Roof, facade and greenhouse contractors treat surfaces that people can reach only with lifts or ropes. They need a drone that sprays ahead of itself while the pilot inspects the surface by camera. Liquid comes up a hose from the contractor's own ground pump. One person carries the aircraft from the van and makes it ready. We build to order, one or two at a time, so each customer's hose fitting must go on without redesign.

It flies close to walls, in rain and its own overspray. Spray must stop if power fails, and one dead battery must not bring it down.

We are a small aircraft workshop with machining, sheet metal, printing, bonding and electronics benches. Suppliers cover mouldings, castings, composites, springs, extrusions, circuit boards and coatings.

| Need | Target or limit |
|---|---|
| Volume | 60 a year |
| Mass with batteries, without supply hose | 8.5 kg at most |
| Supply hose carried | 30 m, filled, 1.65 kg |
| Snatch at the hose inlet | 50 N downward |
| Hose inlet | takes any G1/4 fitting |
| Flow at 5 bar | 3.5 L/min at least |
| Spread between outer spray outlets | 380 mm at least |
| Outlets ahead of the rotors' sweep, aimed level to 15° down | 50 mm at least |
| Spray aim, set before flight | 20° up to 40° down |
| Spray shut-off | within 4 s, also without power |
| Hover with full hose | 20 min |
| Size, rotors turning | 1.4 m wide, 1.5 m long |
| Customers' chargers | 46.2 V nominal lithium |
| Landing | three times its weight, on level ground |
| Water protection | IP45 |
| Obstacle sensing | all six directions |
| Folding, battery change | by hand, no tools |

---

**What the hose does to the aircraft**

I budget 7.35 kg for the aircraft. With 1.65 kg of hose it hovers at 9 kg, or 22 N per rotor. In a snatch the pull at the inlet rises to 50 N. The inlet sits 66 mm ahead of centre and 37 mm to the left, so the front left rotor carries the most: about 19 N of aircraft and 17 N of snatch. I size for 49 N peak per rotor. A landing at three times 9 kg puts 132 N on each leg.

**Four large rotors**

Six rotors could survive a motor failure. Inside 1.4 × 1.5 m, with 60 mm between discs, six in a ring can be 0.46 m across and give 1.00 m² of disc. Four of 533 mm give 0.89 m², so they need about 6 % more ideal hover power, but save two motors, controllers and folding arms. Four win, but losing one motor loses the aircraft. A 9 kg fall can kill, so the manual has the ground it could fall on fenced off for every flight, with the pilot outside the fence too and nobody inside a greenhouse it flies over. Whether contractors can always do that is still to be asked; if not, it needs six rotors after all, as a parachute can open too late at roof height.

The front and rear axes stand about 600 mm apart, which leaves over 60 mm between discs. The motors hang under the arm ends, which leaves the tops free for antennas.

At 130 rpm/V a motor gives 0.073 N m per ampere: 0.7 N m continuous at 9.5 A and 1.4 N m peak at 19 A. Hover with full hose takes 0.71 N m at the front left, 0.69 at the front right and 0.60 behind. The drive is direct, on two 688 bearings, with speed read from back-EMF.

**Getting the spray ahead of the downwash**

Outlets under the rotors would spray into the downwash. A lance pivots 190 mm ahead of centre and carries a cross 400 mm out. Two side branches put the outer nozzles 435 mm apart; a third nozzle sits ahead. With the lance level, the outer outlets are about 100 mm ahead of the discs; at 15° down, about 84 mm.

The lance swings between two 2 mm G10 plates whose slots stop it at 24° up and 46° down. M4 screws through the slots clamp it against about 1.2 N m of weight (estimate), helped by a 3 mm carbon stay. A motor would add mass for a setting made once per job.

Boom and lance could carry the liquid themselves, but the pivot would then need a pressure-tight swivel, or a short hose with two more joints. One 8 × 6 mm hose runs through both tubes instead, and they stay dry.

Three 1.2 mm orifices pass 3 × 1.13 mm² × 31.6 m/s × 0.62 = 4 L/min at 5 bar. The bought G1/4 ball valve shuts without power. Pressure on its 14 mm ball costs about 0.1 N m of friction plus seat preload, against 1.5 N m from the actuator. A quarter turn at 30°/s takes 3 s. Two cradles pass the hose's pull to the boom.

**Arms that fold and still hold a rotor**

Peak thrust bends the front hinge by 49 N × 273 mm = 13.4 N m. A 4 mm hinge screw shouldn't carry that, so a union sleeve with a 33 × 4 square thread draws the arm's face onto its fork. The thread's 2.3° lead locks itself. Two and a half turns free the sleeve, it slides back, and the arm folds 110°. Disc springs pressing 840 N hold a folded arm with about 1 N m of friction.

Fork and root are turned and milled 7075; the sleeve is glass-filled nylon, turned and fluted.

The arm tubes are 22 × 19 mm. Peak thrust over 255 mm gives only 27 MPa, so stiffness decides. Aluminium matches roll-wrapped carbon at 70 GPa, but across arms, legs, boom and lance it adds 267 g, nearly 5 m of filled hose. I use carbon, bought cut to length. It corrodes bare aluminium in the wet, so the mating aluminium is anodised and bonds keep a 0.1 mm gap with glass beads.

**Two packs and one latch**

A 12-cell stack gives 46.2 V and 5.935 Ah, or 274 Wh. One large pack would be a single point of failure. Two share the load, and either can supply the 24 A of hover through its 60 A fuse. They slide in on dovetails either side of a narrow spine, their middle 37.5 mm aft of centre to offset the lance. One quarter-turn bar holds both.

**A body without moulds**

At 60 a year, moulds for frame, shells, pods and boxes don't pay, and their sloping sockets and inner bosses would need side actions. They are sintered in PA12, with tapping screws or brass inserts. Foam gaskets 2 mm thick close to 1.4 mm at the main covers, water-repellent mesh covers the vents, and plain stainless mesh the belly's drain holes.

Blades are the exception. At 240 of each hand a year, with pairs that must weigh alike, they are moulded in PA6-GF30. Each pulls 950 N. The eye's net section, (20 − 8.2) × 6 mm, carries 13 MPa.

The avionics bracket and the two equipment plates are laser-cut and folded 5052. The boom clamps, propeller hubs, stay swivel and the spray head's cross are milled; the other threaded fittings we make are turned.

**Legs**

Two struts splay 27° to skids 378 mm apart. In the hard landing a strut sees 132 N × 111 mm = 14.7 N m at its socket, or 32 MPa. An M30 collar with a thumb screw releases each leg.

**Leads through a folding joint**

Each arm carries a 1.5 mm² supply pair, a command lead and an antenna lead through a 14 mm way beside the hinge screw, wide enough for the XT30 plug. Three loose turns in the tube store 33 mm of slack; folding takes 21 mm. Twelve cameras and six rangers face all six ways. Cameras, radios, antennas, valve, cells and connectors are bought.

**Building and servicing it**

Leg sockets and avionics go into the frame first. The finished arms follow, and their command and antenna leads are plugged while the avionics stand open. The shell goes on next, then the power board through the belly hatch, where the arms' supply leads are plugged in, then the covers. The sprayer is built on its own plate and hangs on four hand knobs. Packs and latch go on last. An arm comes off at its hinge screw, once its leads are unplugged in the body.

**Check against the brief**

- Volume: the processes suit 60 a year, as only the blades and skid caps need moulds; our bench hours per aircraft have still to be added up.
- Mass: not shown yet. The budget is 7.35 kg; the parts' volumes and catalogue weights add up to 7.42 kg before cables. That leaves 1.08 kg below the limit for cables, heavier front motors and taller legs, which have to be added in.
- 30 m of hose: narrowly missed. It lifts, but the front left motor hovers at 0.71 N m against 0.70 continuous, and the heavier sum and the cables make that worse. Carry about 8 m less until motor temperatures are measured. With 8.5 kg of aircraft it takes 0.71 × 10.15 / 9 = 0.80 N m, so heavier front motors rated above that must go in.
- 50 N snatch: the front left rotor can carry its 36 N, which takes about 1.06 of its 1.4 N m; the valve, its cradles and the belly plate are to be pull-tested.
- G1/4 inlet: met for male fittings with up to 10 mm of thread, in place of the coupling supplied. Female fittings need a double nipple, and longer threads an extension with a deeper thread, both supplied with it.
- Flow: about 4 L/min before losses in the lines and the nozzles' swirl discs; to be tested.
- Spread: met, 435 mm.
- Outlets ahead: met, 84 mm at the worst angle asked. At 46° down the outer ones lie about 45 mm behind the discs' front edge.
- Aim: met, 24° up to 46° down. Beyond about 17° down the centre nozzle hangs below the skids, so steep settings need a raised stand for take-off and landing. At 46° it hangs 220 mm below, so the legs must be 240 mm taller, which doubles the bending at their sockets; longer skids against tipping have to be worked out.
- Shut-off: 3 s powered; closing without power to be tested.
- Hover: 2.6 N m × 351 rad/s = 913 W at the shafts, about 1,100 W electrical. Using 80 % of 548 Wh gives 24 min, but with 8.5 kg of aircraft only 24 × (9 / 10.15)^1.5 = 20 min; to be tested.
- Dead battery: the 24 A of hover is within the other pack's 60 A fuse, but full thrust draws 76 A and could blow it. The flight controller must cap the total below 60 A on one pack; the thrust that leaves is to be worked out, then tested.
- Size: met, 1.24 × 1.30 m.
- Chargers: met on voltage, 46.2 V; we make a lead from each customer's charger to the pack's five-pole connector and supply it.
- Landing: missed with the lance beyond about 17° down, until the legs are taller; strut stress is low, even doubled by them; drop test to follow, with the lance at 46°, where the taller legs leave only 20 mm under the nozzle.
- IP45: a 1 mm wire would enter the belly's 2 mm drain holes, so mesh with 0.8 mm openings covers them. It is untreated stainless steel, as the vents' water-repellent kind would hold the water in. The wire also enters the motor bells' open vents, so these need mesh too, and the motors' cooling worked out with it; draining and the rest to be tested.
- Sensing: cameras and rangers look all six ways, but the boom and valve hang close to the belly sensors' view; to be tested. For inspection, the valve's cable is in the way: it hangs about 25 mm ahead of the nose, 13 mm beside the pilot camera's axis, and must be led round the side.
- Folding and battery change: met. Setting the lance needs a key.

The weakest point is frame stiffness. On a rigid root an arm would ring at 63 Hz, from 65 N/mm and 0.42 kg. The nylon frame lowers that, perhaps to 15–25 Hz without its covers, and the rotors hover at 56 Hz. I will tap-test the first airframe, set the flight controller's filter to suit, and stiffen the arm sockets if needed.

The model below has neither the heavier front motors nor the taller legs with their longer skids yet, nor the motors' vent mesh and the moved valve cable. Next I will draw them all, check that the arms still fold clear of each other and of the legs, and redo mass and hover time; release waits for these.

design.py (build123d, millimetres) builds the pieces and their assembly, and ends with product, the parts list, where each made piece names the folder of its shop programs. Its other words: bodies: what moves as one, the first standing still; joins: how the copies of a body hold; joints: a tree, each at 0 in the pose drawn; stops: copies that meet at the end of a range; loops: pins that close a linkage; followers: pushed along until they touch; cables: drawn only; order: each copy with the way it comes from, and how far; show: about six seconds of the product at work; slings: cloth or cord fast to two bodies; yearly: how many are made in a year; spec: the ratings, loads, sizes and flows of such a product; drives: what moves each axis; tools: tool points with their payload; balances: it walks, flies, swims or balances. Part 1 of 4:

FILE: design.py
"""Folding quadcopter with a hose-fed spray lance. The nose points to -x, the left side to -y."""

import functools
import math

from build123d import *


# Outlines are corners (u, v) or (u, v, radius). Turned pieces are rows (diameter, z), outside and bore.
SIDES = (1, -1)
X, Y, Z = Vector(1, 0, 0), Vector(0, 1, 0), Vector(0, 0, 1)

# Fits and fastener holes
GLUE, PLAY, LEAD = 0.2, 0.25, 0.5  # bond gap on the diameter, play of printed pieces, lead-in chamfer
M3_CLEAR, M3_INSERT, M4_INSERT, M8_INSERT, INSERT_L, PIN_PRESS = 3.4, 4, 5, 9, 5, 0.02
PILOT, CLEAR, BOSS = 2.3, 3.2, 7.5  # tapping screw 2.9
SMALL_PILOT, SMALL_CLEAR, SMALL_BOSS = 1.75, 2.5, 5.5  # tapping screw 2.2
PCB, SHEET, SHEET_R = 1.6, 1.5, 3
TUBE_D, TUBE_BORE = 22, 19  # arms, struts, boom and lance
SPIGOT_D = TUBE_BORE - GLUE
GASKET_T, GASKET_GAP, GASKET_W, GASKET_INSET, FLANGE_W = 2, 1.4, 2, 1.3, 4.6  # closed-cell foam, squeezed by 30 % for IP45
MESH, VENT_W, DRAIN_D = (24, 16, 0.4), 2.4, 2  # water-repellent mesh behind the vents, and weep holes
DRAIN_MESH = (10, 10, 0.5)  # plain mesh over the weep holes: it keeps a 1 mm wire out and lets water through

# Body
BELLY_Z, DECK_Z, TRAY_Z, SEAM_Z, TOP_Z = 250, 293, 383, 406, 413
NOSE_X, BULKHEAD_X, TRAY_END_X, TAIL_X = -141, -52, 116, 122
BODY_Y, SPINE_Y = 63, 12.5
FRAME_WALL, SHELL_WALL = 2.5, 2
NOSE_CORNERS = [(NOSE_X, 37, 16), (-110, BODY_Y, 34)]
HULL_PLAN = [*NOSE_CORNERS, (100, BODY_Y, 24), (TAIL_X, 36, 14)]
NOSE_PLAN = [*NOSE_CORNERS, (BULKHEAD_X, BODY_Y, 5)]
TRAY_PLAN = [*NOSE_CORNERS, (TRAY_END_X, BODY_Y, 24)]
HATCH_X, HATCH_Y, HATCH_LAP = (-110, 92), 31, FLANGE_W
HATCH_EARS, HATCH_EAR_D = [(x, s * (HATCH_Y + 6)) for x in (-45, 27) for s in SIDES], 10  # they hold the cover's long sides on the gasket
HATCH_SCREWS = [*((x, s * 20) for x in (HATCH_X[0] - 6, HATCH_X[1] + 6) for s in SIDES), *HATCH_EARS]
BELLY_MOUNTS = [(x, s * 41) for x in (-34, 63) for s in SIDES]
TOP_MOUNTS = [(x, s * 38) for x in (-60, 4) for s in SIDES]
SHELL_FEET = [(x, s * y) for x, y in ((-119, 39), (-82, 48)) for s in SIDES]
FOOT_T, SPINE_SCREW_X, SHELL_Z = 3, 84, DECK_Z + GASKET_GAP
DECK_OPENINGS, KERB_T, KERB_H = [(-69, -56, 40), (-114, -104, 26)], 1.4, 3  # battery leads, avionics loom: x from, x to, half width
LEG_WEB_T, LEG_TIE_W, LEG_TIE_Z, LEG_WINDOW_Y, LEG_BEAM_Z = 4, 14, (253.3, 258), 26, 283  # bulkhead between the leg bosses
DRAINS = [(x, 0) for x in (-80, -30, 20, 68)]
BULKHEAD_VENTS, TAIL_VENTS = (28, 32, 36), (-21.5, -26.5, -31.5, -36.5)  # from the batteries' middle
CREASE_Z, DIMPLE_AT, DIMPLE_R, EAR_HOLE = 317, (-154, 49.5, 324), 20, (-116, 381)
COVER_SCREWS = [(x, s * y) for x, y in ((-92, 55), (25, 55), (92, 55)) for s in SIDES]
COVER_SEAT_Z = SEAM_Z + 2
RIB_X, RIB_Y, RIB_Z = (-80, -14, 42), 26, SEAM_Z + 1  # under the cover
NOSE_MOUNT_Y, NOSE_MOUNT_Z = 15, 273

# Sensors: each sits on a seat this far under the skin
SEAT, LENS_D, CAMERA_W, CAMERA_T = 4, 10, 12, 6
RANGER_D, RANGER_PITCH, RANGER_BODY = 8, 12, (24, 11, 5)
RANGER_ROOM = 0.5  # on the diameter: both barrels enter their windows at any scatter of the pitch, and the glue fills it
PILOT_LENS_D, PILOT_CAMERA_W, PILOT_CAMERA_T, PILOT_CAMERA_Z = 16, 20, 14, 378
EAR_X, EAR_Y, EAR_Z = -138, 50, 383
EAR_ROWS = [(EAR_X, 30, 59, 9, 7), (-133, 28, 61.5, 13, 9), (-98, 26, 62.5, 22, 12)]  # x, y from, y to, half height, corner
SIDE_SENSOR_Z, SIDE_CAMERA_X, SIDE_RANGER_X = 396, (-71, 52), -9
BEACON_D, PORT_D, PORT_AT = 12, 9, (-30, -37.5)
PORT_H, PORT_PLUG, PORT_WELL = 6, (12, 22), (18, 13.5)  # M9 x 0.5 screw-lock connector; its well in the control box, outside and bore

# Electronics in the body
POWER_BOARD, POWER_AT, POWER_HOLES = (80, 58), (49, 0, 283), [(a * 35, b * 25) for a in SIDES for b in SIDES]  # its plugs face the hatch
WEB_X, WEB_Y, WEB_TOP, WEB_FOOT = -96, 34, 374, 22
BRACKET_SCREWS = [(-80, s * 27) for s in SIDES]
FLIGHT_BOARD, FLIGHT_Z, FLIGHT_HOLES = (64, 68), 339, [(a * 27, b * 29) for a in SIDES for b in SIDES]
MODULE, SINK_H, SINK_BASE, FIN_T, FIN_Y = (42, 56, 5), 14, 3, 1.4, (2.6, 7.8, 13, 19.3)
FAN_W, FAN_T, FAN_HOLES = 40, 10, [(a * 16, b * 16) for a in SIDES for b in SIDES]
IMU_X, IMU_W, IMU_H, IMU_PAD = -126, 20, 10, 3
HUB_BOARD, HUB_AT, HUB_HOLES = (84, 50), (10, 0, TRAY_Z + 7), [(a * 38, b * 21) for a in SIDES for b in SIDES]
# Terminals on the boards, in each board's own x and y
THICK_WIRE, THIN_WIRE, XT60_PIN, XT30_PIN = 3, 1.7, 2.7, 1.8  # holes for wires of 4 and 1.5 mm2, and for keyed XT60PW and XT30 plugs
POWER_PORTS = {"flight": (-17, -5), "hub": (-17, 5), "battery right+": (-24, -8.4), "battery right-": (-24, -15.6), "battery left+": (-24, 15.6), "battery left-": (-24, 8.4),
               **{f"{name} {side}{pole}": (x, s * y) for side, s in (("right", -1), ("left", 1)) for name, x in (("front", -17), ("rear", 22)) for pole, y in zip("+-", (24, 19))}}
FLIGHT_PORTS = {"supply": (0, -27), "front right": (-18, -27), "front left": (18, -27), "rear left": (9, -27), "rear right": (-9, -27), "imu": (0, -18),
                "belly ranger": (-18, -18), "belly beacon": (-9, -18), "rear left antenna": (26, -18), "rear right antenna": (-26, -18), "module": (-14, 28)}
HUB_PORTS = [(-28, 19), (-28, -19), (14, 19), (14, -19), (36, 11), (36, -11), (26, 19), (26, -19), (-16, 19), (-16, -19), (36, 0), (26, 0), (26, -9), (26, 9), (-6, -19)]
HUB_SUPPLY, HUB_UPLINK, HUB_FAN, HUB_LATCH, HUB_PACKS = (-35, -9), (-35, 9), (-35, -1), (4, -19), [(-25, 9), (-25, -9)]
PACK_PORTS = {"out+": (12, -3), "data": (2, -5), "out-": (-8, -3), "cells+": (24, -14), "cells-": (-24, -14), "balance": (2, 17.5)}
SPRAY_PORTS = {"supply": (-12, -16), "valve": (-25, -4), "receiver": (-18, 16), "telemetry": (4, 16)}
SPACER_D, SHORT_SPACER, LONG_SPACER = 6, 7, 14

# Batteries: x from the front face, y outward
PACK_L, PACK_W, PACK_H, PACK_WALL, PACK_CAP, PACK_BEVEL = 169, 56, 87, 1.4, 12, 6
PACK_X, PACK_Y, PACK_Z = TAIL_X - PACK_L, 41, DECK_Z + PACK_H / 2  # a pack that slides on the deck is level with its plug
RAIL_ROOT, RAIL_TIP, RAIL_H, RAIL_FLARE, RAIL_LEAD = 8, 12, 3.5, 2, 14  # dovetail, with a flared groove and a tapered nose
RAIL_KEY_X, RAIL_KEY_H = (PACK_L - 6, PACK_L - 2.5), 21  # block that keeps a reversed pack out of the groove
CELLS, CELL_T, CELL_W, CELL_X = 12, 6.1, 51, (20, 164.5)  # pouches lying flat
CELL_PAD = (44, 66, 3)  # foam, squeezed by a third
SWELL_PAD = (136, 38, 6)  # soft foam, lightly squeezed; over and under the stack it leaves room to swell by 10 %
PACK_SCREWS, PACK_POST_Z = [(0, s * 40.7) for s in SIDES], 38.3
PACK_SPIGOT, PACK_GASKET_T, PACK_GASKET_X = PACK_WALL + 0.2, 1, PACK_CAP - 0.7
PACK_BOARD, PACK_BOARD_X, PACK_HOLES = (73, 42), 8.4, [(s * 32, 0) for s in SIDES]  # its parts face the cells
CONTACT_W, CONTACT_H, CONTACT_T, CONTACT_FLANGE, BLADE_L, BLADE_Z = 12, 36, 7, (26, 41, 1.5), 7, (-12, -6, 0, 6, 12)
CONTACT_SCREWS, CONTACT_GASKET, CONTACT_RIM = [(s * 10, s * 14) for s in SIDES], (36, 51, 4), 2.3  # the gasket also holds the pack against the latch
LATCH_L, LATCH_W, LATCH_T, LATCH_HUB, LATCH_PEG_R, LATCH_PEG_D, LATCH_TURN = 58, 17, 7, 25, 6.8, 4, 90
LATCH_Z, LATCH_WALL, DETENT_R, DETENT_D, LATCH_MAGNET, LATCH_SENSOR = PACK_Z + 24, 4.5, 9.5, 3.6, (4, 3), (10, 6, 3)  # its hub lies over the rails
PLUNGER_D, PLUNGER_L, PLUNGER_BOSS_L, PLUNGER_BALL, PLUNGER_STROKE, PLUNGER_SLOT = 8, 16, 8, 4.5, 1.5, (1.2, 1.5)  # ball plunger M8
PLUNGER_OUT = PLAY + DETENT_D / 2 - (math.sqrt(2) - 1) * PLUNGER_BALL / 2  # with the ball in a 90 degree seat

# Arms. Front, then rear: x, y, z where arm and motor axes cross; heading; hinge to motor; lean, twist, hinge roll; stub diameter; folded blades to arm
FRONT = dict(tip=(-294, 348, 268), heading=121, length=273, lean=7, twist=2, roll=-8, stub=35, stow=-9)
REAR = dict(tip=(295, 317, 277), heading=55, length=263, lean=0, twist=-5, roll=8, stub=31.5, stow=30)
ARMS = [("front right", FRONT, 1, 37), ("front left", FRONT, -1, 8), ("rear left", REAR, -1, 26), ("rear right", REAR, 1, -22)]  # side, blades' heading

# Arm hinge: z along the arm from the split, x toward the side it folds to
FOLD, HINGE_D, PIN_X, PIN_D, PIN_L, PIN_HEAD, PIN_THREAD = 110, 30, 9.5, 4, 12, (6, 3), 4  # shoulder screw 4 x 12, M3
CABLE_WAY_D, CABLE_WAY_X = 14, -2.5  # passes an XT30 plug
KNUCKLE_R, KNUCKLE_FILLET, KNUCKLE_ROOM, TONGUE_Y, FORK_Y, FORK_DEPTH = 5.5, 2.2, 7.6, (-4.25, 2.75), (-5, 6), 6
BUSH_D, BUSH_L, BUSH_FLANGE, THRUST_T = 5.5, 4, (9.5, 0.75), 0.5
DISCS, DISC_D, DISC_BORE, DISC_T, DISC_CONE, DISC_SET = 4, 8, 4.2, 0.4, 0.2, 0.15  # nested disc springs press 840 N on the bushes' flanges: 1 N m of friction
THRUST_Y = TONGUE_Y[1] + BUSH_FLANGE[1]
PIN_Y = THRUST_Y + THRUST_T + DISCS * DISC_T + DISC_CONE - DISC_SET - PIN_L  # the shoulder's end, which stays off its floor
SHANK_D, SHANK_Z, STUB_Z, FORK_SCREW_Z, FORK_SCREW_SEAT, FORK_SCREW_SPREAD = 24, -66, -30, -38, 14.5, 22
ROOT_Z, CONE_Z, RING_Z = 18, 10, 22
LOCK_D, LOCK_CORE, LOCK_PITCH, LOCK_PLAY, LOCK_Z = 33, 30.2, 4, 0.4, (-16, -7.5)  # square thread 33 x 4, self-locking at 2.3 degrees
FORK_GROOVE, SLEEVE_GROOVE, THREAD_START, THREAD_TURNS = 2.5, 2, -22, 4
THREAD_CHAMFER = 1.5  # 45 degrees down to the root, so that the last turn runs out without a fin
FORK_OUT = [(SHANK_D - 1, SHANK_Z), (SHANK_D, SHANK_Z + LEAD), (SHANK_D, STUB_Z), (32, STUB_Z), (33, STUB_Z + LEAD), (33, -24), (HINGE_D, -24),
            (HINGE_D, LOCK_Z[0]), (LOCK_D, LOCK_Z[0] + THREAD_CHAMFER), (LOCK_D, LOCK_Z[1]), (HINGE_D, -FORK_DEPTH), (HINGE_D, KNUCKLE_R)]
FORK_BORE = [(21.6, SHANK_Z), (21, SHANK_Z + 0.3), (21, -43), (18, -43), (18, -27), (26, -27), (26, -10), (0, -10), (0, KNUCKLE_R)]
ROOT_OUT = [(HINGE_D, -KNUCKLE_R), (HINGE_D, CONE_Z), (TUBE_D, ROOT_Z), (SPIGOT_D, ROOT_Z), (SPIGOT_D, 49.5), (SPIGOT_D - 1, 50)]
ROOT_BORE = [(0, -KNUCKLE_R), (0, 9), (16, 9), (16, 49.7), (16.6, 50)]
SLEEVE_OUT = [(37, LOCK_Z[0]), (40, -14.5), (40, -12), (39, -11), (39, 16), (37, 19), (28, 28)]
SLEEVE_MAJOR, SLEEVE_CORE, SLEEVE_TAIL, RING_GROOVE = LOCK_D + LOCK_PLAY, LOCK_CORE + LOCK_PLAY, TUBE_D + LOCK_PLAY, TUBE_D + 2.4  # groove for an O-ring 22 x 1.5
SLEEVE_RELIEF = (SLEEVE_MAJOR + 0.2, -6, 0)  # diameter, z from, z to
SLEEVE_BORE = [(SLEEVE_RELIEF[0], LOCK_Z[0]), (SLEEVE_CORE, LOCK_Z[0] + 1), (SLEEVE_CORE, SLEEVE_RELIEF[1] - THREAD_CHAMFER),
               *((SLEEVE_RELIEF[0], z) for z in SLEEVE_RELIEF[1:]), (SLEEVE_CORE, SLEEVE_RELIEF[2]),
               *((d, CONE_Z + HINGE_D - d) for d in (SLEEVE_CORE, SLEEVE_TAIL)),  # the taper draws the root onto the fork
               (SLEEVE_TAIL, RING_Z - 1), (RING_GROOVE, RING_Z - 1), (RING_GROOVE, RING_Z + 1), (SLEEVE_TAIL, RING_Z + 1), (SLEEVE_TAIL, 28)]
SLEEVE_SLIDE = 32
RING_LEAD, RING_LEAD_ANGLE = 2, 15  # lead-in to ISO 3601-2 at both ends of an arm tube, for the sleeve's O-ring
GROMMET, GROMMET_SLIT = (FORK_BORE[2][0] + 0.5, 6.4, 5), 0.6  # slit to go round the finished harness, which it grips in the fork

# Finger flutes: the piece's diameter, count, cutter, depth, z where they end
SLEEVE_FLUTES, LANCE_NUT_FLUTES, COUPLING_FLUTES = (39, 12, 10, 1.1, -10), (30, 8, 8, 1.1, 274), (21, 8, 6, 0.7, 320)
NOZZLE_NUT_FLUTES, NOZZLE_CAP_FLUTES = (21, 8, 6, 0.7, 21), (20, 8, 6, 0.7, 15)

# Motor pod: x outward, z up the motor's axis from the arm's axis
MOTOR_D, RING_TOP, RING_BOTTOM, TOWER_X, TOWER_Y, TOWER_TOP = 68, -30, -38, (-24, 38), 16, 14
SADDLE_X, SADDLE_D, TUBE_END, CLAMP_GAP, CAP_SEAT, PEG_X, PEG_D = (-37, 4), 29, 2, 0.5, 5, -17, 3
CAP_SCREWS = [(x, s * 15) for x in (-29, -6) for s in SIDES]
WELL_X, WELL_Y, WELL_DEPTH, MAST_SCREW_Z = (11, 34.5), 12.5, 8, 10
WELL_MID = sum(WELL_X) / 2
LAMP, LAMP_Z = (11, 28, 2.5), -8
GUSSET, GUSSET_T = [(TOWER_Y - 1, -11), (TOWER_Y - 1, RING_TOP), (32, RING_TOP)], 2.4
MAST_ROWS = [(TOWER_TOP, 8, 38, 15.5, 9), (24, 13, 38.5, 14, 9), (50, 18, 40, 12.5, 8), (82, 23, 42, 11, 7)]  # z, x from, x to, half width, corner
DOME_X, DOME_Z = 19, 26
DOME_OUT = [(52, DOME_Z), (52, DOME_Z + 3), (44, 66), (41, 68.5), (30, 69.5)]
DOME_BORE = [(48.6, DOME_Z), (48.6, DOME_Z + 3), (41, 65), (30, 67.5), (0, 67.5), (0, 69.5)]

# Motor, inside
BASE_TOP, BASE_UNDER, BASE_D, STATOR_Z, STATOR_D, STATOR_BORE, SLOTS, POLES, AIR_GAP = -35, -39, 62, (-51, -42), 60, 22, 24, 28, 0.4
BEARING_BORE, BEARING_D, BEARING_W, BEARING_Z = 8, 16, 5, (-53, -43)  # ball bearing 688
BEARING_SEAT, SHAFT_TOP = BEARING_D - 0.01, BEARING_Z[1] + BEARING_W  # N7: the lower bearing takes the thrust
BEARING_SLIP, BEARING_LAND, BEARING_SPRING = BEARING_D + 0.02, 13, (15.6, 12.8, 0.9)  # F7: the upper one floats on a wave spring
BELL_FLOOR, BELL_UNDER, YOKE_D, YOKE_Z = -53.5, -57.5, 66, (-52, -41)
YOKE_T, TOOTH_W, COIL_T = 1.4, 2.5, 1.3
MOTOR_SCREWS = [(a * 13, b * 24) for a in SIDES for b in SIDES]
MOTOR_SEAT_Z = -29
BASE_OUT = [(STATOR_BORE - 1, BEARING_Z[0]), (STATOR_BORE - 0.06, BEARING_Z[0] + LEAD), (STATOR_BORE - 0.06, STATOR_Z[1]), (26, STATOR_Z[1]), (26, BASE_UNDER),
            (BASE_D - 0.6, BASE_UNDER), (BASE_D, BASE_UNDER + 0.3), (BASE_D, BASE_TOP - LEAD), (BASE_D - 1, BASE_TOP)]
BASE_BORE = [(BEARING_D + 0.6, BEARING_Z[0]), (BEARING_SEAT, BEARING_Z[0] + 0.3), (BEARING_SEAT, BEARING_Z[0] + BEARING_W), (BEARING_LAND, BEARING_Z[0] + BEARING_W),
             (BEARING_LAND, BEARING_Z[1] - BEARING_SPRING[2]), (BEARING_SLIP, BEARING_Z[1] - BEARING_SPRING[2]), (BEARING_SLIP, BASE_TOP - LEAD), (BEARING_D + 1, BASE_TOP)]
BELL_OUT = [(MOTOR_D - 4, BELL_UNDER), (MOTOR_D, BELL_UNDER + 2), (MOTOR_D, BASE_UNDER - 0.3), (MOTOR_D - 0.6, BASE_UNDER)]
BELL_BORE = [(BEARING_BORE, BELL_UNDER), (BEARING_BORE, BELL_FLOOR), (63, BELL_FLOOR), (63, YOKE_Z[0]), (YOKE_D, YOKE_Z[0]), (YOKE_D, BASE_UNDER - 0.3), (YOKE_D + 0.6, BASE_UNDER)]
VENTS, VENT = 6, [(14, -5, 2.5), (28, -12.5, 2.5), (28, 12.5, 2.5), (14, 5, 2.5)]
SHAFT_HEAD, SHAFT_SEAT, JOURNAL = 10, BEARING_BORE + 0.03, BEARING_BORE - 0.01  # the head carries the bell and centres the hub
SHAFT_OUT = [(SHAFT_HEAD - 1, -60), (SHAFT_HEAD, -59.5), (SHAFT_HEAD, BELL_UNDER), (SHAFT_SEAT, BELL_UNDER), (SHAFT_SEAT, BELL_FLOOR - LEAD), (JOURNAL, BELL_FLOOR),
             (JOURNAL, SHAFT_TOP - 0.7), (7.2, SHAFT_TOP - 0.3)]
SHAFT_BORE = [(0, -60), (0, -50), (3.3, -49), (3.3, -47), (4, -47), (4, SHAFT_TOP - 0.3)]
BEARING_SPACER = (SHAFT_HEAD, BEARING_BORE + 0.1, BEARING_Z[1] - BEARING_Z[0] - BEARING_W)  # keeps the shaft screw's force off the balls
ESC_BOARD, ESC_R, ESC_HOLES, PAD_T = (50, 39), 8, [(0, s * 16) for s in SIDES], 1
PHASES = [(-21, y) for y in (-10, 0, 10)]
ESC_PORTS = {"+": (21, 3), "-": (21, -3), "signal": (18, 10), "lamp": (21, -8.5)}
ESC_CANS = [(1.8, 2), (13, -5.5)]  # link capacitors 10 x 12.5: they stand in the pod's tower, clear of the driver at both screws
ESC_WIRES = [*PHASES, ESC_PORTS["+"], ESC_PORTS["-"]]

# Propeller
HUB_T, HUB_GAP, HUB_BLOCK, PLATE_T, BLADE_PIVOT, EYE_R, EYE_T, BLADE_FOLD = 4, 8, (7.95, 12), 2, 18, 10, 6, 90
HUB_PLAN = [(26.5, 8.5, 7), (HUB_BLOCK[0], HUB_BLOCK[1]), (-HUB_BLOCK[0], HUB_BLOCK[1]), (-26.5, 8.5, 7)]
BLADE_BUSH = (8, 4.1, HUB_GAP)  # clamped between hub and plate, so that both carry the blade's 950 N
GATE_FLAT = 0.8  # on the back of the blade's eye: it sinks the gate's vestige clear of the hub
HUB_SCREWS = [(0, s * 8) for s in SIDES]
SHOULDER_D, SHOULDER_L, WAVE_H = 5, 8, 1
HUB_UNDER = BELL_UNDER - HUB_T - HUB_GAP
BLADE_ROWS = [  # radius, leading edge, trailing edge, thickness, edge land, slope
    (33, 9.8, -9.8, 5.8, 4.6, 0), (46, 10.5, -17, 4.6, 1.8, 0.18), (61, 13, -31, 4, 1, 0.34), (78, 15, -38, 3.8, 0.9, 0.38), (108, 15, -34, 3.4, 0.9, 0.34),
    (150, 13, -26, 2.9, 0.9, 0.27), (195, 10, -19, 2.4, 0.9, 0.21), (232, 7, -14, 1.9, 0.9, 0.17), (253, 3, -13, 1.6, 0.9, 0.16), (266, -7, -14, 1.3, 0.9, 0.15)]

# Legs: z up the strut from the skid's axis
LEG_X, TRACK, SPLAY, SKID_D, SKID_BORE, SKID_L, FOOT_D = 5, 378, 27, 20, 18, 326, 26
STRUT_Z, LEG_BOSS_Z, LEG_BOSS_D, LEG_PIN_Z, LEG_LOCK_Z = (13, 272), (264, 297), 37, 278, 240.5
FERRULE_SLOT = (3.1, 276)  # width, floor
SOCKET_OUT = [(28, 244), (30, 245), (30, 258), (27.6, 258), (27.6, 261), (34, 261), (34, LEG_BOSS_Z[0]), (29, LEG_BOSS_Z[0]), (29, 287.5), (28, 288)]
SOCKET_BORE = [(26, 244), (25, 244.5), (25, 288)]
FERRULE_OUT = [(28, 237), (28, 244), (24.92, 244), (24.92, 281.5), (24, 282)]
FERRULE_BORE = [(23, 237), (TUBE_D + GLUE, 237.4), (TUBE_D + GLUE, STRUT_Z[1]), (TUBE_BORE, STRUT_Z[1]), (TUBE_BORE, 282)]
COLLAR_OUT = [(30, 232), (36, 236), (36, 260), (35, 260.5)]
COLLAR_BORE = [(22.5, 232), (22.5, 237), (28.5, 237), (28.5, 243.5), (30, 243.5), (30, 260.5)]
FOOT_OUT = [(23, -20), (FOOT_D, -18), (FOOT_D, -11), (24.6, -10), (FOOT_D, -9), (FOOT_D, 0), (22, 3)]
FOOT_BORE = [(SKID_D + 1, -20), (SKID_D - 0.5, -19), (SKID_D - 0.5, 0), (0, 0), (0, 3)]

# Spray kit: plates and control box
PLATE_Y, PLATE_H, TOP_PLATE_X, BELLY_PLATE_X = 54, 8, (-130, 21), (-72, 70)
TOP_WINDOWS = [(-122, -84, 40), (-70, 13, 22)]  # x from, x to, half width; the second lies under the box
TOP_NOTCH, NOTCH_Y = (-54, -52), 48  # parts each flange of the top plate
BELLY_WINDOWS = [(-63, -41, 38), (11, 35, 38)]
BOX_X, BOX_Y, BOX_H, BOX_WALL, LID_T = (-78, 21), 52, 28, 2, 3
BOX_Z, BELLY_PLATE_Z = TOP_Z + SHORT_SPACER + SHEET, BELLY_Z - LONG_SPACER
LID_SCREWS = [(x, s * (BOX_Y - 6.5)) for x in (BOX_X[0] + 10.5, BOX_X[1] - 6) for s in SIDES]  # a driver passes the whips
SPRAY_BOARD, SPRAY_AT, SPRAY_HOLES = (64, 42), (-18, -9, BOX_Z + 8), [(a * 28, b * 17) for a in SIDES for b in SIDES]
OUTLET_Y, OUTLET_H, OUTLET_D, SMA_Y, SMA_D = -13, 13, 13, 34, 6.4  # SP13 panel socket, SMA bulkhead
WHIP_X, WHIP_Y, WHIP_LEAN, WHIP_D, WHIP_L = -73, 29, 29, 5, 50
RADIO, RADIO_AT = (26, 16, 7), [(-44, 23), (-14, 23)]  # receiver and telemetry transmitter
PLUG_L, PLUG_RING_Z, PLUG_RING_L, PLUG_NECK = 52, (1, 35), 14, 14

# Valve: y along the flow, -z toward its actuator
VALVE_AT, VALVE_TILT, VALVE_Y, VALVE_BORE, BALL_D, VALVE_FLATS, VALVE_NECK = (-66, 0, 184), 30, 22, 7, 14, 21, 14
ACTUATOR_X, ACTUATOR_Z, ACTUATOR_PLUG_X = (-24, 22), (-76, -14), 5
G14_D, G14_PITCH, G14_L = 13.16, 1.337, 7  # pipe thread G1/4
ELBOW_H, HOSE_D, HOSE_BORE = 15.5, 8, 6
CRADLE_X, CRADLE_Y, CRADLE_Z, CRADLE_BOLTS = 17, 15, (5, 45), [(s * 12.5, z) for s in SIDES for z in (10, 40)]
HOSE_LOOP = [(22, 37, 170), (60, 35, 128), (95, 30, 84), (140, 22, 62), (168, 14, 105), (158, 7, 160), (124, 2, 198)]

# Boom and lance: z along the lance from its pivot, x up
PIVOT_X, BOOM_Z, BOOM_X, DROOP, LANCE_UP, LANCE_DOWN = -190, 209, (-174, 52), 16, 40, 30
CLAMP_X, CLAMP_W, CLAMP_T, CLAMP_SCREW_Y, CLAMP_CAP_H = (-22, 2, 44), 38, 8, 15, 15
HEAD_X, HEAD_H, HEAD_SCREWS = (14, 34), 32, [(19, 11.5), (28, -11.5)]
ROOT_W, WASHER_T, SECTOR_T, SECTOR_R, SLOT_R, SLOT_W = 34, 0.8, 2, 86, (43, 77), 4.2
SECTOR_Y = ROOT_W / 2 + WASHER_T
SECTOR_PLAN = [(HEAD_X[1], 17, 3), (-20, 21, 40), (-110, 55), (-110, -80), (-58, -80), (-2, -19, 14), (HEAD_X[1], -17, 3)]
LANCE_Z, CROSS_Z = (22, 270), 400
HOSE_GROMMET, HOSE_FREE, HOSE_BEND_R, HOSE_END_Z, HOSE_CLIP_Z = (TUBE_BORE + 0.5, HOSE_D - 0.4, 5), 35, 150, 287.5, 279.5  # one hose runs through both tubes, which stay dry
ADAPTER_OUT = [(SPIGOT_D - 1, 245), (SPIGOT_D, 245.5), (SPIGOT_D, LANCE_Z[1]), (22, LANCE_Z[1]), (24, 271), (24, 284), (21.5, 285.25), (21.5, 288)]
ADAPTER_BORE = [(15.5, 245), (15.5, 288)]
NECK_OUT = [(5.6, 274), (7, 277), (7, 278), (6.4, 278), (6.4, 288), (21, 288), (21, 291), (12, 291), (12, 324.4), (10.8, 325)]  # barb for a hose 8 x 6
NECK_BORE = [(4, 274), (4, 294), (5, 294), (5, 325)]
LANCE_NUT_OUT = [(29, 268), (30, 268.5), (30, 299), (20, 307)]
LANCE_NUT_BORE = [(24, 268), (24, 288), (22.5, 288), (22.5, 291), (12.2, 291), (12.2, 307)]
COUPLING_OUT = [(19, 314), (21, 315), (21, 335), (16, 338)]
COUPLING_BORE = [(12, 314), (12, 338)]
STEM_NOSE = 1.2  # each nose bottoms, and leaves its O-ring 7 x 1.5 squeezed by a fifth
STEM_OUT = [(7, 325), (7, 325 + STEM_NOSE), (10.8, 325 + STEM_NOSE), (12, 326.8), (12, 386.7), (10.4, 387.5), (10.4, 392 - STEM_NOSE), (7, 392 - STEM_NOSE), (7, 392)]
STEM_BORE = [(5, 325), (5, 392)]
CROSS_ARM, CROSS_W, CROSS_BORE, PORT_FLOOR, PORT_THREAD = 18, 16, 5, 8, 10.5
BRANCH_D, BRANCH_WALL, BRANCH_R, BRANCH_BEND, SIDE_RUN, CENTRE_RUN, BRANCH_REACH = 7, 0.5, 21, 45, 172, 66, 64
OLIVE_D, OLIVE_L, ELBOW_SOCKET, ELBOW_IN, ELBOW_OUT = 10, 4.5, 18, 26, 21
OLIVE_OUT, OLIVE_BORE = [(7.7, -2), (OLIVE_D, 0), (OLIVE_D, OLIVE_L)], [(BRANCH_D, -2), (BRANCH_D, OLIVE_L)]
OLIVE_SEAT, BRANCH_START, GLAND_FLATS = [(0, -OLIVE_D / 2 * math.sqrt(3)), (OLIVE_D, 0)], 4.5, (13, 26)  # 60 degree cone; across the flats, from z
GLAND_OUT = [(10.8, 12.5), (12, 13.1), (12, 18.5), (10.4, 18.5), (10.4, 20.5), (15, 20.5), (15, 31), (12, 33)]
GLAND_BORE = [(7.2, 12.5), (7.2, 33)]
NOZZLE_NUT_OUT = [(20, 15), (21, 15.5), (21, 34), (15, 38)]
NOZZLE_NUT_BORE = [(14, 15), (14, 28), (13, 28), (13, ELBOW_IN + OLIVE_L), (7.2, ELBOW_IN + OLIVE_L), (7.2, 38)]
NOZZLE_CAP_OUT = [(19, 9), (20, 9.5), (20, 30), (18, 31)]
NOZZLE_SEAT = ELBOW_OUT + 1.5  # the cap stops on the elbow's collar, with its O-ring 9 x 2 squeezed by a quarter under this shoulder
NOZZLE_CAP_BORE = [(14, 9), (14, ELBOW_OUT), (13, ELBOW_OUT), (13, NOZZLE_SEAT), (9.5, NOZZLE_SEAT), (9.5, 26), (7, 26), (7, 29), (1.2, 29), (1.2, 31)]  # three such orifices pass 4 L/min at 5 bar

# Stay
ANCHOR, STAY_CLAMP_Z, STAY_PIN_H, STAY_D, STAY_OFFSET, CLEVIS_W, PINCH_H = (-152, 0, 271), 243, 23, 3, 4.5, 14, -22
SWIVEL_W, SWIVEL_SCREW_Z, EYE_SOCKET = 6, -19, (5, 22)
SWIVEL_PLAN = [(6, -24, 1), (6, -14, 1), (3, -8, 4), (3, 5, 1), (-8.5, 5, 3), (-8.5, -4, 3), (-3, -9, 4), (-3, -24, 1)]


def sin(degrees):
    return math.sin(math.radians(degrees))


def cos(degrees):
    return math.cos(math.radians(degrees))


def on(point, z_dir=Z, x_dir=None):
    """A place at a point, with its z along z_dir."""
    return Plane(origin=Vector(point), x_dir=x_dir, z_dir=z_dir).location


def spot(place, *point):
    """A point of a place, in the product's frame."""
    return (place * Pos(*point)).position


def way(place, direction=Z):
    """A direction of a place, in the product's frame."""
    return spot(place, *direction) - place.position


def arm_places(arm, side, blades):
    """Hinge, pod, motor and rotor of one arm."""
    tip = Vector(arm["tip"][0], side * arm["tip"][1], arm["tip"][2])
    out = Vector(cos(arm["heading"]), side * sin(arm["heading"]), 0)
    fold = Z.cross(out) * (side if arm is REAR else -side) * cos(arm["roll"]) + Z * sin(arm["roll"])
    pod = on(tip, Z, out) * Rot(side * arm["twist"], 0, 0)
    motor = pod * Rot(0, -arm["lean"], 0)
    return on(tip - out * arm["length"], out, fold), pod, motor, motor * Rot(0, 0, blades - side * arm["heading"])


# Places
HINGES, PODS, MOTORS, ROTORS = zip(*(arm_places(*arm[1:]) for arm in ARMS))
FORK_HOLES = [Rot(0, 0, s * FORK_SCREW_SPREAD) for s in SIDES]
FORK_SCREWS = [h * turn * on((0, s * FORK_SCREW_SEAT, FORK_SCREW_Z), Y * s) for h in HINGES for s in SIDES if way(h, Y * s).Z > 0 for turn in FORK_HOLES]
PIN = on((PIN_X, 0, 0), Y, Z)
BLADES = [r * Rot(0, 0, turn) * Pos(BLADE_PIVOT, 0, HUB_UNDER + HUB_GAP / 2) for r in ROTORS for turn in (0, 180)]
MAST_AXIS = Pos(WELL_MID, 0, TOWER_TOP - WELL_DEPTH + 1) * Rot(0, FRONT["lean"], 0)
LEGS = [on((LEG_X, s * TRACK / 2, FOOT_D / 2), (0, -s * sin(SPLAY), cos(SPLAY)), X) for s in SIDES]
PACKS = [on((PACK_X, s * PACK_Y, PACK_Z), Z * s, X) for s in SIDES]
CONTACTS, PACK_CONTACT = [on((BULKHEAD_X, s * PACK_Y, PACK_Z), X, Y) for s in SIDES], on((0, 0, 0), -X, Y)
PACK_CIRCUIT, POWER = on((PACK_BOARD_X, 0, 0), X, Z), on(POWER_AT, -Z, X)
LATCH, TAIL = on((TAIL_X, 0, LATCH_Z), X, Y), on((TAIL_X, 0, PACK_Z), X, Y)
DETENT, LATCH_PROBE = LATCH * Pos(0, DETENT_R), LATCH * on((0, -DETENT_R, -LATCH_WALL), -Z, X)
MESHES = [*(c * on((0, s * BULKHEAD_VENTS[1], -SHELL_WALL), -Z, X) for c in CONTACTS for s in SIDES),
          TAIL * on((0, sum(TAIL_VENTS) / len(TAIL_VENTS), -SHELL_WALL), -Z, Y)]
SHELL_CAMERAS = [*(on((EAR_X + SEAT, s * EAR_Y, EAR_Z), -X, Y) for s in SIDES),
                 *(on((x, s * (BODY_Y - SEAT), SIDE_SENSOR_Z), Y * s, X) for x in SIDE_CAMERA_X for s in SIDES),
                 *(on((TRAY_END_X - SEAT, s * 28, SIDE_SENSOR_Z), X, Y) for s in SIDES)]
SHELL_RANGERS = [on((NOSE_X + SEAT, -25, 380), -X, Z), *(on((SIDE_RANGER_X, s * (BODY_Y - SEAT), SIDE_SENSOR_Z), Y * s, X) for s in SIDES),
                 on((TRAY_END_X - SEAT, 0, SIDE_SENSOR_Z), X, Y)]
PILOT_CAMERA = on((NOSE_X + SEAT, 0, PILOT_CAMERA_Z), -X, Y)
TOP_CAMERAS, TOP_RANGER = [Pos(75, s * 38, TOP_Z - SEAT) for s in SIDES], on((70, 0, TOP_Z - SEAT), Z, Y)
TOP_BEACON, BUTTON, PORT = Pos(88, -14, TOP_Z - SEAT), Pos(88, 14, TOP_Z - SEAT), Pos(*PORT_AT, TOP_Z - SEAT)
BELLY_SEAT_Z = BELLY_Z - SHELL_WALL + SEAT
BELLY_CAMERAS = [on((x, -19, BELLY_SEAT_Z), -Z, X) for x in (-96, 80)]
BELLY_RANGER, BELLY_BEACON = on((-92, 20, BELLY_SEAT_Z), -Z, X), on((80, 18, BELLY_SEAT_Z), -Z, X)
FLIGHT = on((WEB_X - SHORT_SPACER, 0, FLIGHT_Z), -X, -Y)
STACK = on((WEB_X + SHEET, 0, FLIGHT_Z), X, Y)
OUTLET, SMA = on((BOX_X[0], OUTLET_Y, BOX_Z + OUTLET_H), -X, Z), on((BOX_X[0], SMA_Y, BOX_Z + OUTLET_H), -X, Z)
WHIPS = [Pos(WHIP_X, WHIP_Y + s * 6, BOX_Z + BOX_H) * Rot(-s * WHIP_LEAN, 0, 0) for s in SIDES]
VALVE = Pos(*VALVE_AT) * Rot(0, -VALVE_TILT, 0)
VALVE_ELBOW = on(Vector(VALVE_AT) + Y * VALVE_Y, Y, X)
PLUGS = [OUTLET * Pos(0, 0, 8), VALVE * on((ACTUATOR_PLUG_X, 0, ACTUATOR_Z[0] - 4), -Z, X)]
PIVOT = Pos(PIVOT_X, 0, BOOM_Z)
BOOM_END = on((BOOM_X[1], 0, BOOM_Z), X, Y)
LANCE = on(PIVOT.position, (-cos(DROOP), 0, -sin(DROOP)), (-sin(DROOP), 0, cos(DROOP)))
CROSS = LANCE * Pos(0, 0, CROSS_Z)
BRANCHES = [CROSS * on((0, 0, 0), Z, -X), *(CROSS * on((0, 0, 0), Y * s, Z) for s in SIDES)]
BRANCH_ENDS = [b * Pos(0, 0, run) * Rot(0, BRANCH_BEND, 0) * Pos(0, 0, BRANCH_REACH) for b, run in zip(BRANCHES, (CENTRE_RUN, SIDE_RUN, SIDE_RUN))]
NOZZLES = [on(end.position, way(LANCE), way(LANCE, back)) for end, back in zip(BRANCH_ENDS, (X, -Y, Y))]
NOZZLE_INLET = Rot(0, 180 - BRANCH_BEND, 0)
STAY_PIN = spot(LANCE, STAY_PIN_H, 0, STAY_CLAMP_Z)
STAY_SPAN = STAY_PIN - Vector(ANCHOR)
STAY_L = math.sqrt(STAY_SPAN.length ** 2 - STAY_OFFSET ** 2)
STAY_ROD_L = round(STAY_L)
STAY = on(ANCHOR, STAY_SPAN, Y.cross(STAY_SPAN)) * Rot(0, math.degrees(math.atan2(STAY_OFFSET, STAY_L)), 0)
SWIVEL = STAY * Pos(0, 0, STAY_L)

# Features. Each works on the part that is being built, at the current locations.
ADD, CUT, KEEP = Mode.ADD, Mode.SUBTRACT, Mode.INTERSECT


def outline(corners, inset=0):
    """A sketch through corners, rounded where they carry a radius."""
    with BuildSketch(mode=Mode.PRIVATE) as sketch:
        Polygon(*[c[:2] for c in corners], align=None)
        for u, v, radius in (c for c in corners if len(c) == 3 and c[2]):
            fillet(sketch.vertices().sort_by_distance((u, v, 0))[0], radius)
        if inset:
            offset(amount=-inset)
    return sketch.sketch.face()


def mirrored(half):
    """The corners of an outline that is symmetric about its u axis."""
    return [*half, *((c[0], -c[1], *c[2:]) for c in reversed(half))]


def oblong(u0, u1, v0, v1, radius=0):
    return outline([(u0, v0, radius), (u1, v0, radius), (u1, v1, radius), (u0, v1, radius)])


def pad(sketch, low, high, plane=Plane.XY, mode=ADD):
    """Extrudes a sketch between two heights over a plane."""
    add(Solid.extrude(plane.offset(low) * sketch, plane.z_dir * (high - low)), mode=mode)


def block(x0, x1, y0, y1, z0, z1, radius=0, mode=ADD):
    pad(oblong(x0, x1, y0, y1, radius), z0, z1, mode=mode)


def slab(length, width, z0, z1, radius=0, mode=ADD):
    """A block centred on the z axis."""
    block(-length / 2, length / 2, -width / 2, width / 2, z0, z1, radius, mode)


def boss(d, z0, z1, at=((0, 0),), plane=Plane.XY, mode=ADD):
    add([Solid.make_cylinder(d / 2, z1 - z0, Plane(plane.from_local_coords((u, v, z0)), plane.x_dir, plane.z_dir)) for u, v in at], mode=mode)


def bore(d, z0, z1, at=((0, 0),), plane=Plane.XY):
    boss(d, z0, z1, at, plane, CUT)


def turned(outside, inside=None, mode=ADD):
    """Revolves rows of (diameter, z) about z."""
    rows = [*outside, *reversed(inside or [(0, outside[0][1]), (0, outside[-1][1])])]
    rows = [r for k, r in enumerate(rows) if r[0] or rows[k - 1][0] or rows[(k + 1) % len(rows)][0]]
    add(Solid.revolve(Plane.XZ * outline([(d / 2, z) for d, z in rows]), 360, Axis.Z), mode=mode)


def socket(d, mouth, floor):
    """A blind bore along z with a lead-in at its mouth."""
    turned([(d + 2 * LEAD, mouth), (d, mouth + math.copysign(LEAD, floor - mouth)), (d, floor)], mode=CUT)


def square_thread(inside, outside, width, start):
    """The groove of the arm lock's right-hand thread, between two diameters."""
    helix = Edge.make_helix(LOCK_PITCH, LOCK_PITCH, inside / 2)
    turn = Solid.sweep(Plane.XZ * oblong(inside / 2, outside / 2, 0, width), helix, is_frenet=True)
    for k in range(THREAD_TURNS):
        add(Pos(0, 0, start + k * LOCK_PITCH) * turn, mode=CUT)


def hexagon(flats, z0, z1, mode=ADD):
    pad(outline([(flats / 2 / cos(30) * cos(a), flats / 2 / cos(30) * sin(a)) for a in range(0, 360, 60)]), z0, z1, mode=mode)


def arc_slot(radius, start, end, width):
    with BuildSketch(mode=Mode.PRIVATE) as sketch:
        SlotArc(Edge.make_circle(radius, start_angle=start, end_angle=end), width)
    return sketch.sketch.face()


def pipe(path, d, inside=0):
    """Sweeps a round section along a path."""
    start = Plane(path @ 0, z_dir=path % 0)
    add(Solid.sweep(Face(Wire.make_circle(d / 2, start), [Wire.make_circle(inside / 2, start)] if inside else []), path))


def band(plan, inset, width):
    """A strip of even width round a plan, which is a function of its inset."""
    return (plan(inset) - plan(inset + width)).face()


def gasket_flange(plan, rim):
    """A ledge inside a wall's rim, with the groove for a gasket."""
    pad(band(plan, 1, FLANGE_W - 1), rim - GASKET_GAP - 1.2, rim)
    pad(band(plan, GASKET_INSET - PLAY, GASKET_W + 2 * PLAY), rim - GASKET_GAP, rim, mode=CUT)


def gasket(plan, inset=GASKET_INSET):
    with BuildPart() as seal:
        pad(band(plan, inset, GASKET_W), 0, GASKET_T)
    return seal.part


def sensor_seats(places, length, width, depth, d, lenses=((0, 0),), room=GLUE):
    """Flat seats behind the skin, with room for each sensor's body and a window for each lens."""
    with Locations(*places):
        slab(length + 1, width + 1, 0, SEAT - 1.5, 1)
        slab(length + 0.6, width + 0.6, -depth - SEAT - 1, 0, 2, CUT)
        bore(d + room, 0, SEAT + 3, lenses)


RANGER_LENSES = [(s * RANGER_PITCH / 2, 0) for s in SIDES]


# Body

def tray_plan(inset):
    return outline(mirrored(TRAY_PLAN), inset)


def foot_plan(inset):
    """Where nose and spine stand on the deck."""
    with BuildSketch(mode=Mode.PRIVATE) as plan:
        add(outline(mirrored(NOSE_PLAN), inset))
        add(oblong(BULKHEAD_X - 10, TAIL_X - inset, inset - SPINE_Y, SPINE_Y - inset, 4 - inset))
    return plan.sketch.face()


def hatch_plan(inset):
    lap = HATCH_LAP - inset
    return oblong(HATCH_X[0] - lap, HATCH_X[1] + lap, -HATCH_Y - lap, HATCH_Y + lap, 6 + lap)

def make_core_frame():
    floor, ceiling = BELLY_Z + FRAME_WALL, DECK_Z - FRAME_WALL
    with BuildPart() as frame:
        pad(outline(mirrored(HULL_PLAN)), BELLY_Z, DECK_Z)
        fillet(frame.edges().group_by(Axis.Z)[0], 5)
        pad(outline(mirrored(HULL_PLAN), FRAME_WALL + 0.5), floor, ceiling, mode=CUT)
        for x in (-100, 96):  # cross ribs between the arm sockets
            block(x - 1.5, x + 1.5, 2 - BODY_Y, BODY_Y - 2, ceiling - 9, ceiling)
        with Locations((LEG_X + LEG_WEB_T / 2, 0)):  # the bulkhead joins both leg bosses to walls, floor and deck, and ties them over the hatch
            block(-LEG_WEB_T, 0, 2 - BODY_Y, BODY_Y - 2, floor, ceiling)
            block(-LEG_TIE_W, 0, 2 - BODY_Y, BODY_Y - 2, floor, LEG_TIE_Z[1])
            block(-LEG_TIE_W, 0, -HATCH_Y, HATCH_Y, floor, LEG_TIE_Z[0], mode=CUT)
            pad(oblong(-LEG_WINDOW_Y, LEG_WINDOW_Y, LEG_TIE_Z[1], LEG_BEAM_Z, 5), -LEG_WEB_T, 0, Plane.YZ, CUT)
        for hinge, (_, arm, _, _) in zip(HINGES, ARMS):
            with Locations(on(hinge.position, way(hinge), Z)):  # web from each stub to floor and deck
                block(floor - 1 - arm["tip"][2], ceiling + 1 - arm["tip"][2], -4, 4, SHANK_Z - 10, SHANK_Z - 5)
            with Locations(hinge):
                turned([(arm["stub"], SHANK_Z - 12), (arm["stub"], SHANK_Z + 10), (31, STUB_Z - 12), (31, STUB_Z)])
                socket(SHANK_D + GLUE, STUB_Z, SHANK_Z - 0.5)
                bore(17, SHANK_Z - 14, SHANK_Z)
        with Locations(*FORK_SCREWS):
            bore(M3_CLEAR, -4, 0)
            bore(6.4, 0, 4)
        with Locations(*LEGS):
            turned([(LEG_BOSS_D, LEG_BOSS_Z[0]), (LEG_BOSS_D, LEG_BOSS_Z[1] - 3), (LEG_BOSS_D - 6, LEG_BOSS_Z[1])])
            bore(LEG_BOSS_D + 1, LEG_BOSS_Z[0] - 20, LEG_BOSS_Z[0])
            socket(SOCKET_OUT[-2][0] + GLUE, LEG_BOSS_Z[0], SOCKET_OUT[-1][1] + 0.5)
            bore(M3_CLEAR, -LEG_BOSS_D / 2 - 1, LEG_BOSS_D / 2 + 1, [(0, LEG_PIN_Z)], Plane.XZ)
        block(*HATCH_X, -HATCH_Y, HATCH_Y, BELLY_Z, floor, 6, CUT)
        pad(band(hatch_plan, GASKET_INSET - PLAY, GASKET_W + 2 * PLAY), BELLY_Z, BELLY_Z + GASKET_GAP, mode=CUT)
        boss(BOSS, floor, BELLY_Z + 10, HATCH_SCREWS)
        bore(PILOT, BELLY_Z, BELLY_Z + 8.5, HATCH_SCREWS)
        boss(9, floor, BELLY_Z + 8, BELLY_MOUNTS)
        bore(M3_INSERT, BELLY_Z, BELLY_Z + INSERT_L + 1, BELLY_MOUNTS)
        posts = [(POWER_AT[0] + x, y) for x, y in POWER_HOLES]
        boss(BOSS - 0.5, POWER_AT[2], ceiling, posts)
        bore(PILOT, POWER_AT[2], POWER_AT[2] + 8.6, posts)
        boss(BOSS, DECK_Z - 10, ceiling, SHELL_FEET + BRACKET_SCREWS)
        bore(PILOT, DECK_Z - 8.7, DECK_Z, SHELL_FEET + BRACKET_SCREWS)
        bore(CLEAR, ceiling, DECK_Z, [(SPINE_SCREW_X, 0)])
        for x0, x1, y in DECK_OPENINGS:
            block(x0 - KERB_T, x1 + KERB_T, -y - KERB_T, y + KERB_T, DECK_Z, DECK_Z + KERB_H, 3 + KERB_T)
            block(x0, x1, -y, y, ceiling, DECK_Z + KERB_H, 3, CUT)
        with Locations((-27, 0), (57, 0)):  # locate the spine
            slab(6, 2 * (SPINE_Y - SHELL_WALL - PLAY), DECK_Z, SHELL_Z + 1.5, 2)
        mounts = [(s * NOSE_MOUNT_Y, NOSE_MOUNT_Z) for s in SIDES]
        boss(9, NOSE_X + 1, NOSE_X + 9, mounts, Plane.YZ)
        bore(M3_INSERT, NOSE_X, NOSE_X + INSERT_L + 2, mounts, Plane.YZ)
    return frame.part


@functools.cache
def shell_form(inset):
    """Nose, spine and sensor tray as one body: the skin, or with an inset the room inside it."""
    with BuildPart(mode=Mode.PRIVATE) as form:
        pad(outline(mirrored([(BULKHEAD_X - 15, BODY_Y), TRAY_PLAN[-1]]), inset), TRAY_Z + inset, SEAM_Z)
        fillet(form.edges().group_by(Axis.Z)[0], 5 - inset)
        pad(outline(mirrored(NOSE_PLAN), inset), SHELL_Z, SEAM_Z)
        block(BULKHEAD_X - 10, TAIL_X - inset, inset - SPINE_Y, SPINE_Y - inset, SHELL_Z, TRAY_Z - inset, 4 - inset)
        if not inset:
            for s in SIDES:
                loft([Plane.YZ.offset(x) * oblong(*sorted((s * y0, s * y1)), EAR_Z - h, EAR_Z + h, radius) for x, y0, y1, h, radius in EAR_ROWS], ruled=True)
    return form.part


def dovetail(base, play=0, flare=0):
    """The battery rail's section, pointing from y = base toward the spine."""
    return outline(mirrored([(base, RAIL_ROOT / 2 + play + flare), (base - RAIL_H - play, RAIL_TIP / 2 + 1.6 * play + flare)]))


def dovetail_taper(base, play, flare, x0, x1, mode=ADD):
    """A length of the dovetail that is wider by the flare at x1."""
    add(Solid.make_loft([(Plane.YZ.offset(x) * dovetail(base, play, f)).outer_wire() for x, f in ((x0, 0), (x1, flare))], ruled=True), mode=mode)


def contact_seat():
    """The window and screw bosses for half a battery connector, whose flange lies outside the wall."""
    boss(SMALL_BOSS, -CONTACT_T, -1, CONTACT_SCREWS)
    bore(SMALL_PILOT, -5.8, 0, CONTACT_SCREWS)
    slab(CONTACT_W + 2 * PLAY, CONTACT_H + 2 * PLAY, -SHELL_WALL, 0, mode=CUT)


def vents(length, heights):
    with Locations(*((0, h) for h in heights)):
        slab(length, VENT_W, -SHELL_WALL, 0, 1, CUT)


def contact_frame(height):
    """A frame round the flanges of a battery connector."""
    slab(*CONTACT_GASKET[:2], 0, height, 5)
    slab(*(size + 2 * LEAD for size in CONTACT_FLANGE[:2]), 0, height, 2, CUT)


def make_upper_shell():
    with BuildPart() as shell:
        add(shell_form(0))
        add(shell_form(SHELL_WALL), mode=CUT)
        rail_y, mouth = PACK_Y - PACK_W / 2, PACK_X + RAIL_KEY_X[0] - 1
        with Locations(*(on((0, 0, PACK_Z), Z * s, X) for s in SIDES)):
            block(BULKHEAD_X, TAIL_X - 1, SPINE_Y - 5, SPINE_Y - 1, -8, 8)
            block(mouth - RAIL_LEAD, TAIL_X - 1, SPINE_Y - 5, SPINE_Y - 1, -RAIL_KEY_H / 2 - 2.5, RAIL_KEY_H / 2 + 2.5)
            pad(dovetail(rail_y, PLAY), PACK_X + 4, mouth - RAIL_LEAD, Plane.YZ, CUT)
            dovetail_taper(rail_y, PLAY, RAIL_FLARE, mouth - RAIL_LEAD, mouth, CUT)
            block(mouth, TAIL_X + 1, rail_y - RAIL_H - PLAY, rail_y, -RAIL_KEY_H / 2 - LEAD, RAIL_KEY_H / 2 + LEAD, mode=CUT)
        with Locations(*CONTACTS):
            contact_seat()
            vents(MESH[0] - 4, [s * h for s in SIDES for h in BULKHEAD_VENTS])
        for x, y in SHELL_FEET:
            block(x - 4.5, x + 4.5, *sorted((y - math.copysign(4.5, y), math.copysign(abs(y) + 16, y))), SHELL_Z, SHELL_Z + FOOT_T)
        for x, y in COVER_SCREWS:
            block(x - 3, x + 3, *sorted((y - math.copysign(3, y), math.copysign(BODY_Y, y))), SEAM_Z - 9, SEAM_Z, 2)
        add(shell_form(0), mode=KEEP)
        gasket_flange(tray_plan, SEAM_Z)
        with Locations(*CONTACTS):
            contact_frame(CONTACT_RIM)
        block(SPINE_SCREW_X - 4, SPINE_SCREW_X + 4, 1 - SPINE_Y, SPINE_Y - 1, SHELL_Z, DECK_Z + 10)
        boss(BOSS, DECK_Z, SHELL_Z, [*SHELL_FEET, (SPINE_SCREW_X, 0)])
        bore(CLEAR, DECK_Z, DECK_Z + FOOT_T, SHELL_FEET)
        bore(6.2, DECK_Z + FOOT_T, SHELL_Z + FOOT_T, SHELL_FEET)
        bore(SMALL_PILOT, SEAM_Z - 6, SEAM_Z, COVER_SCREWS)
        bore(PILOT, DECK_Z, DECK_Z + 8.5, [(SPINE_SCREW_X, 0)])
        posts = [(HUB_AT[0] + x, y) for x, y in HUB_HOLES]
        boss(SMALL_BOSS, TRAY_Z + 1, HUB_AT[2], posts)
        bore(SMALL_PILOT, HUB_AT[2] - 5.6, HUB_AT[2], posts)
        with Locations(LATCH):
            boss(11, -9, -1)
            slab(LATCH_W + 1, 28, -LATCH_WALL, -1)
            boss(PLUNGER_D + 6, -PLUNGER_BOSS_L, -1, [(0, DETENT_R)])
            bore(M8_INSERT, -PLUNGER_BOSS_L, 0, [(0, DETENT_R)])
            bore(M4_INSERT, -INSERT_L - 1.5, 0)
            pad(arc_slot(LATCH_PEG_R, 271.8 - LATCH_TURN / 2, 268.2 + LATCH_TURN / 2, LATCH_PEG_D + 2 * PLAY), -2.8, 0, mode=CUT)  # stops for the latch's peg
        with Locations(TAIL):
            vents(MESH[1] - 4, TAIL_VENTS)
        sensor_seats(SHELL_CAMERAS[:2], CAMERA_W, CAMERA_W, 20, LENS_D)
        sensor_seats(SHELL_CAMERAS[2:], CAMERA_W, CAMERA_W, CAMERA_T, LENS_D)
        sensor_seats(SHELL_RANGERS, *RANGER_BODY, RANGER_D, RANGER_LENSES, RANGER_ROOM)
        sensor_seats([PILOT_CAMERA], PILOT_CAMERA_W, PILOT_CAMERA_W, PILOT_CAMERA_T, PILOT_LENS_D)
        with Locations(PILOT_CAMERA):
            turned([(PILOT_LENS_D, SEAT - 1.5), (PILOT_LENS_D + 5, SEAT)], mode=CUT)
        with Locations(*SHELL_CAMERAS):
            turned([(LENS_D, SEAT - 1), (LENS_D + 3, SEAT)], mode=CUT)
        pad(outline([(NOSE_X - 1, CREASE_Z - 3), (NOSE_X + 0.7, CREASE_Z), (NOSE_X - 1, CREASE_Z + 3)]), -BODY_Y, BODY_Y, Plane.XZ, CUT)
        for s in SIDES:  # a dimple over each end of the crease, and a small hole in each ear
            with Locations((DIMPLE_AT[0], s * DIMPLE_AT[1], DIMPLE_AT[2])):
                Sphere(DIMPLE_R, rotation=(0, 0, 180), mode=CUT)
            bore(3.5, *sorted((s * (BODY_Y - 2.2), s * BODY_Y)), [EAR_HOLE], Plane.XZ)
    return shell.part


def make_top_cover():
    plan = mirrored(TRAY_PLAN)
    with BuildPart() as cover:
        pad(outline(plan), SEAM_Z, TOP_Z)
        fillet(cover.edges().group_by(Axis.Z)[-1], 6.5)
        with BuildPart(mode=CUT) as room:
            pad(outline(plan, SHELL_WALL), SEAM_Z, TOP_Z - SHELL_WALL)
            fillet(room.edges().group_by(Axis.Z)[-1], 4.5)
        pad(band(tray_plan, 1, FLANGE_W - 1.5), SEAM_Z, SEAM_Z + 1.5)  # presses the gasket
        tab = FLANGE_W + PLAY + 1
        with Locations(*(Pos(-40, s * (BODY_Y - tab)) for s in SIDES), Pos(NOSE_X + tab, 0) * Rot(0, 0, 90)):  # locating tabs
            slab(20, 2, SEAM_Z - 2, TOP_Z - 1.5)
        with Locations(*((0, s * RIB_Y) for s in SIDES)):
            block(NOSE_X + 8, TRAY_END_X - 14, -0.8, 0.8, RIB_Z, TOP_Z - 1)
        with Locations(*((x, 0) for x in RIB_X)):
            slab(1.6, 2 * BODY_Y - 10, RIB_Z, TOP_Z - 1)
        boss(BOSS, SEAM_Z, TOP_Z - 1, COVER_SCREWS)
        bore(SMALL_CLEAR, SEAM_Z, TOP_Z, COVER_SCREWS)
        bore(4.8, COVER_SEAT_Z, TOP_Z, COVER_SCREWS)
        boss(9, TOP_Z - 8, TOP_Z - 1, TOP_MOUNTS)
        bore(M3_INSERT, TOP_Z - INSERT_L - 1.5, TOP_Z, TOP_MOUNTS)
        sensor_seats(TOP_CAMERAS, CAMERA_W, CAMERA_W, CAMERA_T, LENS_D)
        sensor_seats([TOP_RANGER], *RANGER_BODY, RANGER_D, RANGER_LENSES, RANGER_ROOM)
        sensor_seats([TOP_BEACON, BUTTON], BEACON_D + 3, BEACON_D + 3, 3, BEACON_D)
        sensor_seats([PORT], CAMERA_W, CAMERA_W, CAMERA_T, PORT_D)
    return cover.part


def make_cover_gasket():
    return gasket(tray_plan)


def make_shell_gasket():
    return gasket(foot_plan, 0)


def make_hatch_gasket():
    return gasket(hatch_plan)
